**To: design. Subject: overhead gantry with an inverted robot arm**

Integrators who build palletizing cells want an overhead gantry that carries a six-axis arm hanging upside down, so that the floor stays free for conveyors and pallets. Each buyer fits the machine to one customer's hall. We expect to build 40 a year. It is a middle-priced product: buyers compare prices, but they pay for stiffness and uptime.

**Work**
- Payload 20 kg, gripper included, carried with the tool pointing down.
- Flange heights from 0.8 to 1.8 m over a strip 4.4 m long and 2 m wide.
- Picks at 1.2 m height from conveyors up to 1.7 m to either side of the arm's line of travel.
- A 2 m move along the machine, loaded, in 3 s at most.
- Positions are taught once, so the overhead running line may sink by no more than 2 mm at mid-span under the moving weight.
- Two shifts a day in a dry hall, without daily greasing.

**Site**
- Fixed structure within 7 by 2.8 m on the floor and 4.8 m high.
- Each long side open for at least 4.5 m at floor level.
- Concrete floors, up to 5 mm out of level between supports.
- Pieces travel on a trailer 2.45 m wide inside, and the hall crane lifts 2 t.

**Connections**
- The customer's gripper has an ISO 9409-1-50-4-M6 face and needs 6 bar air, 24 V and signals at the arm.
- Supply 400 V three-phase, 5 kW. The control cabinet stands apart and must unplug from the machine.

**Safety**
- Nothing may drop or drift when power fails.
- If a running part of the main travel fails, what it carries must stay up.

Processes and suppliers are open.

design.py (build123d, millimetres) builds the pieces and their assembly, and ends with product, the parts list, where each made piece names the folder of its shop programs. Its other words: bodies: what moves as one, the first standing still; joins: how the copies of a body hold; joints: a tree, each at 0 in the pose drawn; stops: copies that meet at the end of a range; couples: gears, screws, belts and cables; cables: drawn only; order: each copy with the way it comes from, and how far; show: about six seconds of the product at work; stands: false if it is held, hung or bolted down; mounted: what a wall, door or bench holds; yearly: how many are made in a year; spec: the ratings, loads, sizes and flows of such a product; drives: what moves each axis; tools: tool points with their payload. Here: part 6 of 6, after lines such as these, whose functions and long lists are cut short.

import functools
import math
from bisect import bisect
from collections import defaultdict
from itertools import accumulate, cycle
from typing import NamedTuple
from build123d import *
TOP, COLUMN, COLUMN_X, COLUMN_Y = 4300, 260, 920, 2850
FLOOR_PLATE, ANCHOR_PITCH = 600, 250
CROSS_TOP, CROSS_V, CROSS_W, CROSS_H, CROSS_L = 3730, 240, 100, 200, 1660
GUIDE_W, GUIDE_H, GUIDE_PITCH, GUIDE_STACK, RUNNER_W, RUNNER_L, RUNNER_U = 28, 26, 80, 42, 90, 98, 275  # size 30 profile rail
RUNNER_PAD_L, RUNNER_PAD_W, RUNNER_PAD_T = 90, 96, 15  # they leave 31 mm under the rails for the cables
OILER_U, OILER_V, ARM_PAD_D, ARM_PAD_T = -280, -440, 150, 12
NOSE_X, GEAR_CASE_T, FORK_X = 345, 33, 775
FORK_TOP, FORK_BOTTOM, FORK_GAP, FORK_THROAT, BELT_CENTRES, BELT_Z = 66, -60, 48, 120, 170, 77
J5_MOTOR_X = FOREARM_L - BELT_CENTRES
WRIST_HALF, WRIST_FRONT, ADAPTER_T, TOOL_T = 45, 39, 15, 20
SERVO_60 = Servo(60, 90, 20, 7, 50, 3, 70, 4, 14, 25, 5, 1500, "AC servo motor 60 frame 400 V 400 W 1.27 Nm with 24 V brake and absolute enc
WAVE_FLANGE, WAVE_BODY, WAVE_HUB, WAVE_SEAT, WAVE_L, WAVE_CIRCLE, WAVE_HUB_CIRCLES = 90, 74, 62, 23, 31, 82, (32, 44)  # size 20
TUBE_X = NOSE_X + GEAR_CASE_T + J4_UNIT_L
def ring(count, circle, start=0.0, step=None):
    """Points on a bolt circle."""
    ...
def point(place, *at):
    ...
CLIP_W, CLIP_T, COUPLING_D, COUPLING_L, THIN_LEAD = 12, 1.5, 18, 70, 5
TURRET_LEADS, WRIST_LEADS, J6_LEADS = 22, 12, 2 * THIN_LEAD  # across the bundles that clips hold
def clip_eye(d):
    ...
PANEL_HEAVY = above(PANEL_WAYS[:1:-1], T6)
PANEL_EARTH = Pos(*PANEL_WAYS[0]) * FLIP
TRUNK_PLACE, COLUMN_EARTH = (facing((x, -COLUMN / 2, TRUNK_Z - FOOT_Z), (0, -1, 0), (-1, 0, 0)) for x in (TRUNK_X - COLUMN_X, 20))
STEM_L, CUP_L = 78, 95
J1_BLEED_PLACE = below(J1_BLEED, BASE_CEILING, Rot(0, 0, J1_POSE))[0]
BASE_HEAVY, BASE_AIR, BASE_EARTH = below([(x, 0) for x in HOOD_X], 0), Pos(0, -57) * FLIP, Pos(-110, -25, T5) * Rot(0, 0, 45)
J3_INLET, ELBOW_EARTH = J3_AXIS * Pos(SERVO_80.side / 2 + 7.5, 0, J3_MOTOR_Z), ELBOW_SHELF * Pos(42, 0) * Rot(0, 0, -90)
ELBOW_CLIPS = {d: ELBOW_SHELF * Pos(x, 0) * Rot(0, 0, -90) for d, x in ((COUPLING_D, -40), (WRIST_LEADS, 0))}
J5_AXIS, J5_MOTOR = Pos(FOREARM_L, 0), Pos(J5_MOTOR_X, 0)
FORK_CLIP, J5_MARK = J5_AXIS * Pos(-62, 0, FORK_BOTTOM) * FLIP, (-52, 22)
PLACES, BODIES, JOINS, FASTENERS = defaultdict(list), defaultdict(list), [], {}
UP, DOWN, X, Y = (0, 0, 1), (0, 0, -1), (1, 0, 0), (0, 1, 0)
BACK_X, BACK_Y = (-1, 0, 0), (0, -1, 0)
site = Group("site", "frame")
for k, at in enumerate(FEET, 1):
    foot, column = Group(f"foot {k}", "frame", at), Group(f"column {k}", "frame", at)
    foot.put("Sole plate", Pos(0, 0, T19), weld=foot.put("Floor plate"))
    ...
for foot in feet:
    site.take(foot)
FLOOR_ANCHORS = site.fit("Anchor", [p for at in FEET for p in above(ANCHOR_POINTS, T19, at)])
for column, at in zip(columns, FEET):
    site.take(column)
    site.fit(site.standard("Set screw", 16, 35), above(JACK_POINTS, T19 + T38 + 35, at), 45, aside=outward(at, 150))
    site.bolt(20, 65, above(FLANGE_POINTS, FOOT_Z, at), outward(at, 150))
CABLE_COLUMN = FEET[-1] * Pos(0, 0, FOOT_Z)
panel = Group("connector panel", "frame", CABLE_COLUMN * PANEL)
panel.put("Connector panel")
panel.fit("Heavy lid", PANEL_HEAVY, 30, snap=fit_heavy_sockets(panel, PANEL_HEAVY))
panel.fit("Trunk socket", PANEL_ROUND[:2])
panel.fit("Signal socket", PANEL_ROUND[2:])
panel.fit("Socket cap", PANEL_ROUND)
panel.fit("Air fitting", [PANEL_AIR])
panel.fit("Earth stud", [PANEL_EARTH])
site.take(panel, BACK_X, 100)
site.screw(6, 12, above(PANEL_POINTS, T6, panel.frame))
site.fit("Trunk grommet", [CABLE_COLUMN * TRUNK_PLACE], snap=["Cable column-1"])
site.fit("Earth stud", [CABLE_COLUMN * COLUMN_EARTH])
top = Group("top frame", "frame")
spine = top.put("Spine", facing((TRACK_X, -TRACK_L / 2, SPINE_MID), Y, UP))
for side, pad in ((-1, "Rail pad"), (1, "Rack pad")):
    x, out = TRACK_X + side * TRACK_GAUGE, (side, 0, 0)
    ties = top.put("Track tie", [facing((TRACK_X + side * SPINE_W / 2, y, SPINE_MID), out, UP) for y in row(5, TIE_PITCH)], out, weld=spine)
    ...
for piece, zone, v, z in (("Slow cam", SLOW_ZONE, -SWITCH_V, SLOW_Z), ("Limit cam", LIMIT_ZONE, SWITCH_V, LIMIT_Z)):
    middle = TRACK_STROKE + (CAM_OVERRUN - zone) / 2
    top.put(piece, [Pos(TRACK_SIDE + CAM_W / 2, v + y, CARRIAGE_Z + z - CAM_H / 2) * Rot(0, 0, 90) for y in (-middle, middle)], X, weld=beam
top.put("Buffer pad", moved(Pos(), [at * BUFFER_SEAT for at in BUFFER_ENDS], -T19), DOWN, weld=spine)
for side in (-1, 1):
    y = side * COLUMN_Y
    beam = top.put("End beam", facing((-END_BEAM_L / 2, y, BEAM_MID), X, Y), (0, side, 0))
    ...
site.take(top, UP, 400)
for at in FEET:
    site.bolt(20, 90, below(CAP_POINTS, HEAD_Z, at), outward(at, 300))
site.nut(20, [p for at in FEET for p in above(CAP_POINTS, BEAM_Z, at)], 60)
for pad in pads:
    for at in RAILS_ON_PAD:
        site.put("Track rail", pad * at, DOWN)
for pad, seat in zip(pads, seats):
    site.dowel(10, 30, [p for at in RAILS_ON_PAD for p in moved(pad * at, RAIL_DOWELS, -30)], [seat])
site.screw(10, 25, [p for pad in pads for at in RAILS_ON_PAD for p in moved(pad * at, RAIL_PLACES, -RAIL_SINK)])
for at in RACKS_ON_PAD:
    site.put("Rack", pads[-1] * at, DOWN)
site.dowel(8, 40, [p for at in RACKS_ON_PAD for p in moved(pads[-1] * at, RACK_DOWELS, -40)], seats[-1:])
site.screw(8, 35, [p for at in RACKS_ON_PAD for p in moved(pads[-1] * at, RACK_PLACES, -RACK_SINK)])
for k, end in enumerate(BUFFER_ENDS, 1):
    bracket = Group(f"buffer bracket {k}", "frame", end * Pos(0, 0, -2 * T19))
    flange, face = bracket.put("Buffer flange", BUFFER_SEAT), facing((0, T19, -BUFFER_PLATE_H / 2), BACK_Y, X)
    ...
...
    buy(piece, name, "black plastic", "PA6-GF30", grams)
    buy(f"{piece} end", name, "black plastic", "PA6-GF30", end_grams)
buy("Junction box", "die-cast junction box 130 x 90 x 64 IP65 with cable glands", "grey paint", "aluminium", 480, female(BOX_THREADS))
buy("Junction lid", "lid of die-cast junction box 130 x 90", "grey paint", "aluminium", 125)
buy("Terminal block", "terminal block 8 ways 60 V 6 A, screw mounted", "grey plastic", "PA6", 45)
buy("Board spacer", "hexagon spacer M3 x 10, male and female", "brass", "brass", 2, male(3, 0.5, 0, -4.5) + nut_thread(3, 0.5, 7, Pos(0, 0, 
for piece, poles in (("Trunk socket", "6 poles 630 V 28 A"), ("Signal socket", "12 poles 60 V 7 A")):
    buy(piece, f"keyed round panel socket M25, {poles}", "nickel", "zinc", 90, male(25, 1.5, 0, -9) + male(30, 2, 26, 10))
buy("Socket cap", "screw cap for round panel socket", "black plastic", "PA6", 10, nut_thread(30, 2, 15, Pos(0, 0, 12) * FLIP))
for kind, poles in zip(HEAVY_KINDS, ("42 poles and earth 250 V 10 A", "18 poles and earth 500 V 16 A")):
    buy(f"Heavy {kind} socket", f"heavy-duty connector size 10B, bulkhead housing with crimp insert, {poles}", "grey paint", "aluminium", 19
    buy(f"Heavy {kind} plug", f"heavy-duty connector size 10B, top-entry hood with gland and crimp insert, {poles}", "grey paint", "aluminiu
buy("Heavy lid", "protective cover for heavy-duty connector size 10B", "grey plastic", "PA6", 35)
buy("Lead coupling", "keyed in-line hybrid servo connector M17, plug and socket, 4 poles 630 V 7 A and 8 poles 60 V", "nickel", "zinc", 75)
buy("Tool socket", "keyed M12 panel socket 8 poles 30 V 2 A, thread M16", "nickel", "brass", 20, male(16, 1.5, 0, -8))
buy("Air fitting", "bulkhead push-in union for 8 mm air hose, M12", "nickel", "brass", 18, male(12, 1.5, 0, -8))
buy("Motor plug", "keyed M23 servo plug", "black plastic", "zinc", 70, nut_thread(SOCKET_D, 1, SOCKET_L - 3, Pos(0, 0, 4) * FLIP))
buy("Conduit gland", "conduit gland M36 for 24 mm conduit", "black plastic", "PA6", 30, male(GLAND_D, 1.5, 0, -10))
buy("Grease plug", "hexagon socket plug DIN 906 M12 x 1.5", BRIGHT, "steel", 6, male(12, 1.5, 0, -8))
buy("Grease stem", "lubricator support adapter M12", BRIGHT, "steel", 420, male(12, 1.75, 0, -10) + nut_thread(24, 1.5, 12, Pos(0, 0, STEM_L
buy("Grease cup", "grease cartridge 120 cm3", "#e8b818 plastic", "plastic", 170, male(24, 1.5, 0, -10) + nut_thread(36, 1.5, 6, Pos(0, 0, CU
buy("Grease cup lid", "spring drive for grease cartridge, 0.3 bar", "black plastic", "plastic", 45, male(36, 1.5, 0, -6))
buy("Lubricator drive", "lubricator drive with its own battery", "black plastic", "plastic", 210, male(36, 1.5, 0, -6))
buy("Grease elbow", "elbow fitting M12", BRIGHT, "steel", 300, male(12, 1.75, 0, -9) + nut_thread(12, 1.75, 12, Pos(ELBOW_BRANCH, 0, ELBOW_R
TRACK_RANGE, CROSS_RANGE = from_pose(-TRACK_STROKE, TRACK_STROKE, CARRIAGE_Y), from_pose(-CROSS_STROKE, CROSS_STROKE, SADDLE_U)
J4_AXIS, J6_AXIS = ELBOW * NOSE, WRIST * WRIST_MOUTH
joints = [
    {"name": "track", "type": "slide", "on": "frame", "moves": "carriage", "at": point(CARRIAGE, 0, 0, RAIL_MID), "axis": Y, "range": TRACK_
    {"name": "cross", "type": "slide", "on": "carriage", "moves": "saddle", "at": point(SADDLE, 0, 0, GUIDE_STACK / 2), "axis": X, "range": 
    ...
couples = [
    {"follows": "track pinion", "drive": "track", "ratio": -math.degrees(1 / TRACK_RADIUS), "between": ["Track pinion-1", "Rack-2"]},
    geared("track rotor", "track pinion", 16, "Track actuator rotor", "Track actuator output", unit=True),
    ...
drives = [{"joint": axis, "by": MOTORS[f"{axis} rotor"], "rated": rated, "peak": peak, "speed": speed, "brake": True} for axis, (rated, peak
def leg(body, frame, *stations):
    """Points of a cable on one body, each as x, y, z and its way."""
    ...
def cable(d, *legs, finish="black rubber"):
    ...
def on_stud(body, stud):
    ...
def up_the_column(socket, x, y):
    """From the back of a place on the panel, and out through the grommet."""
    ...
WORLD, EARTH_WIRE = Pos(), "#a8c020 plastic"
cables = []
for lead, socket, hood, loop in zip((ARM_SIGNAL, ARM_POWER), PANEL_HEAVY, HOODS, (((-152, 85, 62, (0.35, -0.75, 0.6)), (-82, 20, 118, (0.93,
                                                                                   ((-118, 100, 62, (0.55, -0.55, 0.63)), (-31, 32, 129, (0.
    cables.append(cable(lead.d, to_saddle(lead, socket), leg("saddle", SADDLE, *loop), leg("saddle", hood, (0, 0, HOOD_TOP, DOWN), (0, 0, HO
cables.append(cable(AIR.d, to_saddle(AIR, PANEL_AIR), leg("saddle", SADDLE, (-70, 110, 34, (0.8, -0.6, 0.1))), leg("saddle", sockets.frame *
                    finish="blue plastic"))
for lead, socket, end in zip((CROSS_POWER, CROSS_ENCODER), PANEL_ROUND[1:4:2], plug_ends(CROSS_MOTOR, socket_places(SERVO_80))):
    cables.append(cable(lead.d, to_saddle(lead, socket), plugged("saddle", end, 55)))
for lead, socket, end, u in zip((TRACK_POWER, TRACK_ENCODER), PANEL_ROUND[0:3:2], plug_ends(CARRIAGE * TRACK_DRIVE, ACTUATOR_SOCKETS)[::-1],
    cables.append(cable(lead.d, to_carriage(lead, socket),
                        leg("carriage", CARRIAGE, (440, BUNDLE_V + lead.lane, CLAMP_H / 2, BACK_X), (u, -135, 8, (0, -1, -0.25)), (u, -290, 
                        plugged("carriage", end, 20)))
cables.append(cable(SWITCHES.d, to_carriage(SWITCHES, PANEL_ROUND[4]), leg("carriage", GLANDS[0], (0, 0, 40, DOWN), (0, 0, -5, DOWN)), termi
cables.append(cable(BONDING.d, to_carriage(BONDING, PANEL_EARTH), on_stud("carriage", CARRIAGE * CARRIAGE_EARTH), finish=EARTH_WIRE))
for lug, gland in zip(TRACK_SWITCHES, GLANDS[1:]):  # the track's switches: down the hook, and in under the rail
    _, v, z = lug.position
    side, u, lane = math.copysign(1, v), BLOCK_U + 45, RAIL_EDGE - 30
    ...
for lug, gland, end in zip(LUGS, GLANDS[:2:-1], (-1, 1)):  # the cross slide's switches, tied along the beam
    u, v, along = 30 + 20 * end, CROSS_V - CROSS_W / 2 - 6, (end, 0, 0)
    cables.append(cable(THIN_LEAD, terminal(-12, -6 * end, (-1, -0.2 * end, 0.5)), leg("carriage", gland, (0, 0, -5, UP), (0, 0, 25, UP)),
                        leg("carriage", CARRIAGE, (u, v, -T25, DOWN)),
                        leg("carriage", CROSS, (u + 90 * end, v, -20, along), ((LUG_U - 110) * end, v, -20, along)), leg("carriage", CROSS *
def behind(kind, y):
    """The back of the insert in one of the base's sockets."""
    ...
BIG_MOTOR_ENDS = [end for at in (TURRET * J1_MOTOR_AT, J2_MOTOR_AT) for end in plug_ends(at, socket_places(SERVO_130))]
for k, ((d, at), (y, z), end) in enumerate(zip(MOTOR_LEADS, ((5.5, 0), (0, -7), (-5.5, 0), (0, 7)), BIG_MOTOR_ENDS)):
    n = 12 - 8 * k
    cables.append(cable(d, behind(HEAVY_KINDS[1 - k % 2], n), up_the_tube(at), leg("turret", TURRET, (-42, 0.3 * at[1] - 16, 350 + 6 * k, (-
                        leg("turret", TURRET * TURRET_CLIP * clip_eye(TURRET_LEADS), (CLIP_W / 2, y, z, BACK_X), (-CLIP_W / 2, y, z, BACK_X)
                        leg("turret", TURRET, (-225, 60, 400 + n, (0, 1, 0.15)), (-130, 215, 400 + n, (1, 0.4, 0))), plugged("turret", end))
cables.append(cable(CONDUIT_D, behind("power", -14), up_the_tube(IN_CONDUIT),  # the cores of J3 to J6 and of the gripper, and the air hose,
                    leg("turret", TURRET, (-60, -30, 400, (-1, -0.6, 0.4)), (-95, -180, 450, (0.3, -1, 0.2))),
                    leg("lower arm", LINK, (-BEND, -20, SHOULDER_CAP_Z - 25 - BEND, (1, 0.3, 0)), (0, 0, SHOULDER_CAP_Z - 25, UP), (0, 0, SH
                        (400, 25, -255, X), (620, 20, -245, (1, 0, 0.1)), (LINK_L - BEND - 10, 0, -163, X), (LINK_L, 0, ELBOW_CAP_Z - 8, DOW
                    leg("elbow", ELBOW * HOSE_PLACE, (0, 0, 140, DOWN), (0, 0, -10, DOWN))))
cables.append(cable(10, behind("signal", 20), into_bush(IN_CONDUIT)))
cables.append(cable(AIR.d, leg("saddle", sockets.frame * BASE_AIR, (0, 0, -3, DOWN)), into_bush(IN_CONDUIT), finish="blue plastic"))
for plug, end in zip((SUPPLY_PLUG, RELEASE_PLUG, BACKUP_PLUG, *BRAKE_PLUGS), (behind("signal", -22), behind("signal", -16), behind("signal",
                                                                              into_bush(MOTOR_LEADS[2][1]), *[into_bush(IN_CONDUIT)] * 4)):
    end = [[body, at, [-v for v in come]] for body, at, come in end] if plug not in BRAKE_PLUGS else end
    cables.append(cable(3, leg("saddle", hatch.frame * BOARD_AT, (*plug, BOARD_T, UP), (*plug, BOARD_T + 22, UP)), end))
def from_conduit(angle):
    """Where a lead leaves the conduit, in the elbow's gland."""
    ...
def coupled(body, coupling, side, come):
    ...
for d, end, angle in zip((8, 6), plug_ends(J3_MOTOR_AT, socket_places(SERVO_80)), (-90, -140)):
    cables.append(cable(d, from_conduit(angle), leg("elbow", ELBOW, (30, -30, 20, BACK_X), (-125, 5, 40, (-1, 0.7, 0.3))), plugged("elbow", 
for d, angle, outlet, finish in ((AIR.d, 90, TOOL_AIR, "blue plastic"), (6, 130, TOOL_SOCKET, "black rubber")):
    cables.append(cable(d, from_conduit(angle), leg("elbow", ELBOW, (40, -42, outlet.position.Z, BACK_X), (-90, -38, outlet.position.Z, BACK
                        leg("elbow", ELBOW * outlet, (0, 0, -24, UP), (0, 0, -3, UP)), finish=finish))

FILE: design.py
for side in (-1, 1):
    n = side * THIN_LEAD / 2
    cables.append(cable(THIN_LEAD, from_conduit(180 + 15 * side), leg("elbow", ELBOW, (40, -48, -45 + n, BACK_X), (-130, -40, -35 + n, BACK_X), (-182, -45, -50, DOWN)),
                        coupled("elbow", ELBOW * J4_COUPLING, side, -1)))
    cables.append(cable(THIN_LEAD, coupled("elbow", ELBOW * J4_COUPLING, side, 1), leg("elbow", ELBOW, (-20, -62, -62 - n, X), (90, -60, -20 - n, (1, 0, 0.2))),
                        leg("elbow", J4_AXIS * J4_MOTOR_AT, (0, n, -SERVO_60.body - SERVO_60.cap, UP))))
    for coupling, y in zip(FORK_COUPLINGS, (-2.5, 2.5)):  # J4 twists these between the elbow's clip and the fork's bush, 0.9 m apart
        cables.append(cable(THIN_LEAD, from_conduit(30 * y / 2.5 + 12 * side), leg("elbow", ELBOW, (30, -24 + y, -25 - n, BACK_X), (-140, -12 + y, -28 - n, BACK_X), (-162 + n, -5 + y, -52, DOWN)),
                            leg("elbow", ELBOW * ELBOW_CLIPS[WRIST_LEADS] * clip_eye(WRIST_LEADS), (-CLIP_W / 2, y, n, X), (CLIP_W / 2, y, n, X)),
                            leg("elbow", ELBOW, (-20, -22 + y, -8 + n, (1, 0, 0.25)), (NOSE_X - 160, y, n, X)), leg("forearm", ELBOW, (TUBE_X + 20, y, n, X)),
                            coupled("forearm", ELBOW * coupling, -side, -1)))
    cables.append(cable(THIN_LEAD, coupled("forearm", ELBOW * FORK_COUPLINGS[1], side, 1), leg("forearm", ELBOW, (J5_MOTOR_X - 25, 11 + n, -31, (1, 0, -0.1)))))
    # The leads of J6 lie under the cable cover in two loose turns, which J5 winds and unwinds like a clock spring.
    z = FORK_BOTTOM - 9.4 - 1.05 * n
    turns = [(*ring(1, 84 - 4.5 * k, 150 - 90 * k)[0], z, (*ring(1, 2, 58 - 90 * k)[0], 0)) for k in range(9)]
    cables.append(cable(THIN_LEAD, coupled("forearm", ELBOW * FORK_COUPLINGS[0], side, 1),
                        leg("forearm", ELBOW * J5_MOTOR, (-50, n - 4, -28, (1, 0, -0.7)), (-27, n - 2, -50, (1, 0, -1)), (15, n, FORK_BOTTOM - 7, X)),
                        leg("forearm", ELBOW * FORK_CLIP * clip_eye(J6_LEADS), (-CLIP_W / 2, 0, n, X), (CLIP_W / 2, 0, n, X)), leg("forearm", ELBOW * J5_AXIS, *turns),
                        leg("forearm", ELBOW * J5_AXIS, (7, 14, z - 1.5, (0.95, -0.3, 0)), (6 + n / 5, n - 2, FORK_BOTTOM - 6, (-0.4, -0.7, 0.9))),
                        leg("wrist", WRIST, (2, n, -WRIST_HALF - 3, UP), (-16, n, -34, BACK_X), (-62, n, -26, (-1, 0, 0.5)))))
for source, body_name, stud in ((leg("frame", panel.frame * PANEL_HEAVY[1], (0, -24, -12, DOWN), (0, -60, -40, BACK_Y)), "frame", panel.frame * PANEL_EARTH * Rot(0, 0, -90)),
                                (up_the_column(PANEL_EARTH, -17, 21), "frame", CABLE_COLUMN * COLUMN_EARTH),
                                (behind("power", 24) + leg("saddle", sockets.frame, (-30, 10, 45, BACK_X)), "saddle", sockets.frame * BASE_EARTH),
                                (from_conduit(-50) + leg("elbow", ELBOW, (20, -20, -10, BACK_X), (-85, 20, -40, (-1, 0.6, -0.8))), "elbow", ELBOW * ELBOW_EARTH)):
    cables.append(cable(4, source, on_stud(body_name, stud), finish=EARTH_WIRE))
cables.append(cable(4, leg("saddle", SADDLE, (OILER_U, OILER_V, -12, DOWN), (OILER_U - 28, OILER_V + 10, -52, (-1, 0.4, 0)), (OILER_U - 60, OILER_V + 45, -12, (-0.2, 0.6, 1)),
                           (-RUNNER_U - 75, -CROSS_V - 50, 16, Y), (-RUNNER_U - RUNNER_L / 2, -CROSS_V, RUNNER_PAD_T + 8, X))))  # the grease hose; its branches to the other three runners are left off

product = {
    "name": "Overhead gantry with inverted six-axis arm",
    "yearly": 40,
    "pieces": pieces,
    "bodies": {name: BODIES[name] for name in ("frame", *(j["moves"] for j in joints))},
    "joins": JOINS,
    "joints": joints,
    "stops": [{"joint": "track", "at": TRACK_RANGE[0], "between": ["Striker-1", "Buffer-1"]}, {"joint": "track", "at": TRACK_RANGE[1], "between": ["Striker-2", "Buffer-3"]},
              {"joint": "cross", "at": CROSS_RANGE[0], "between": ["Saddle-1", "Stop cap-1"]}, {"joint": "cross", "at": CROSS_RANGE[1], "between": ["Saddle-1", "Stop cap-3"]}],
    "couples": couples,
    "drives": drives,
    "tools": [{"on": "Tool flange-1", "at": point(J6_AXIS, 0, 0, ADAPTER_T + WAVE_L + TOOL_T), "payload_kg": 20}],
    "cables": cables,  # conduit and grease hose are among them, and each many-cored lead is drawn as one
    "order": site.steps,
    "stands": False,
    "mounted": [f"Floor plate-{k}" for k in range(1, 5)] + FLOOR_ANCHORS,
    "show": [{"move": {"track": -1250, "cross": -150, "J1": 60, "J2": 10, "J3": -105, "J4": 0, "J5": 95, "J6": 0}, "seconds": 2.0},
             {"move": {"track": -700, "cross": 0, "J1": 103, "J2": 0, "J3": -40, "J4": 60, "J5": 60, "J6": 90}, "seconds": 1.3},
             {"move": {"track": -100, "cross": 220, "J1": 90, "J2": 25, "J3": -100, "J4": 0, "J5": 75, "J6": 180}, "seconds": 1.5},
             {"move": {"track": 0, "cross": 0, "J1": 0, "J2": 0, "J3": 0, "J4": 0, "J5": 0, "J6": 0}, "seconds": 1.5}],
    "spec": {"size": [2 * COLUMN_X + FLOOR_PLATE, 2 * COLUMN_Y + FLOOR_PLATE, TOP], "grams": 4200000, "volts": 400, "watts": 5000,
             "mates": [["Tool flange-1", "PCD 50"]],
             "flows": [{"of": "grease", "bar": 0.3, "in": point(PLACES["Grease cup"][1], 0, 0, CUP_L / 2), "out": point(ARM * J1_BLEED_PLACE, 0, 0, -14), "bore": 3}]},
}
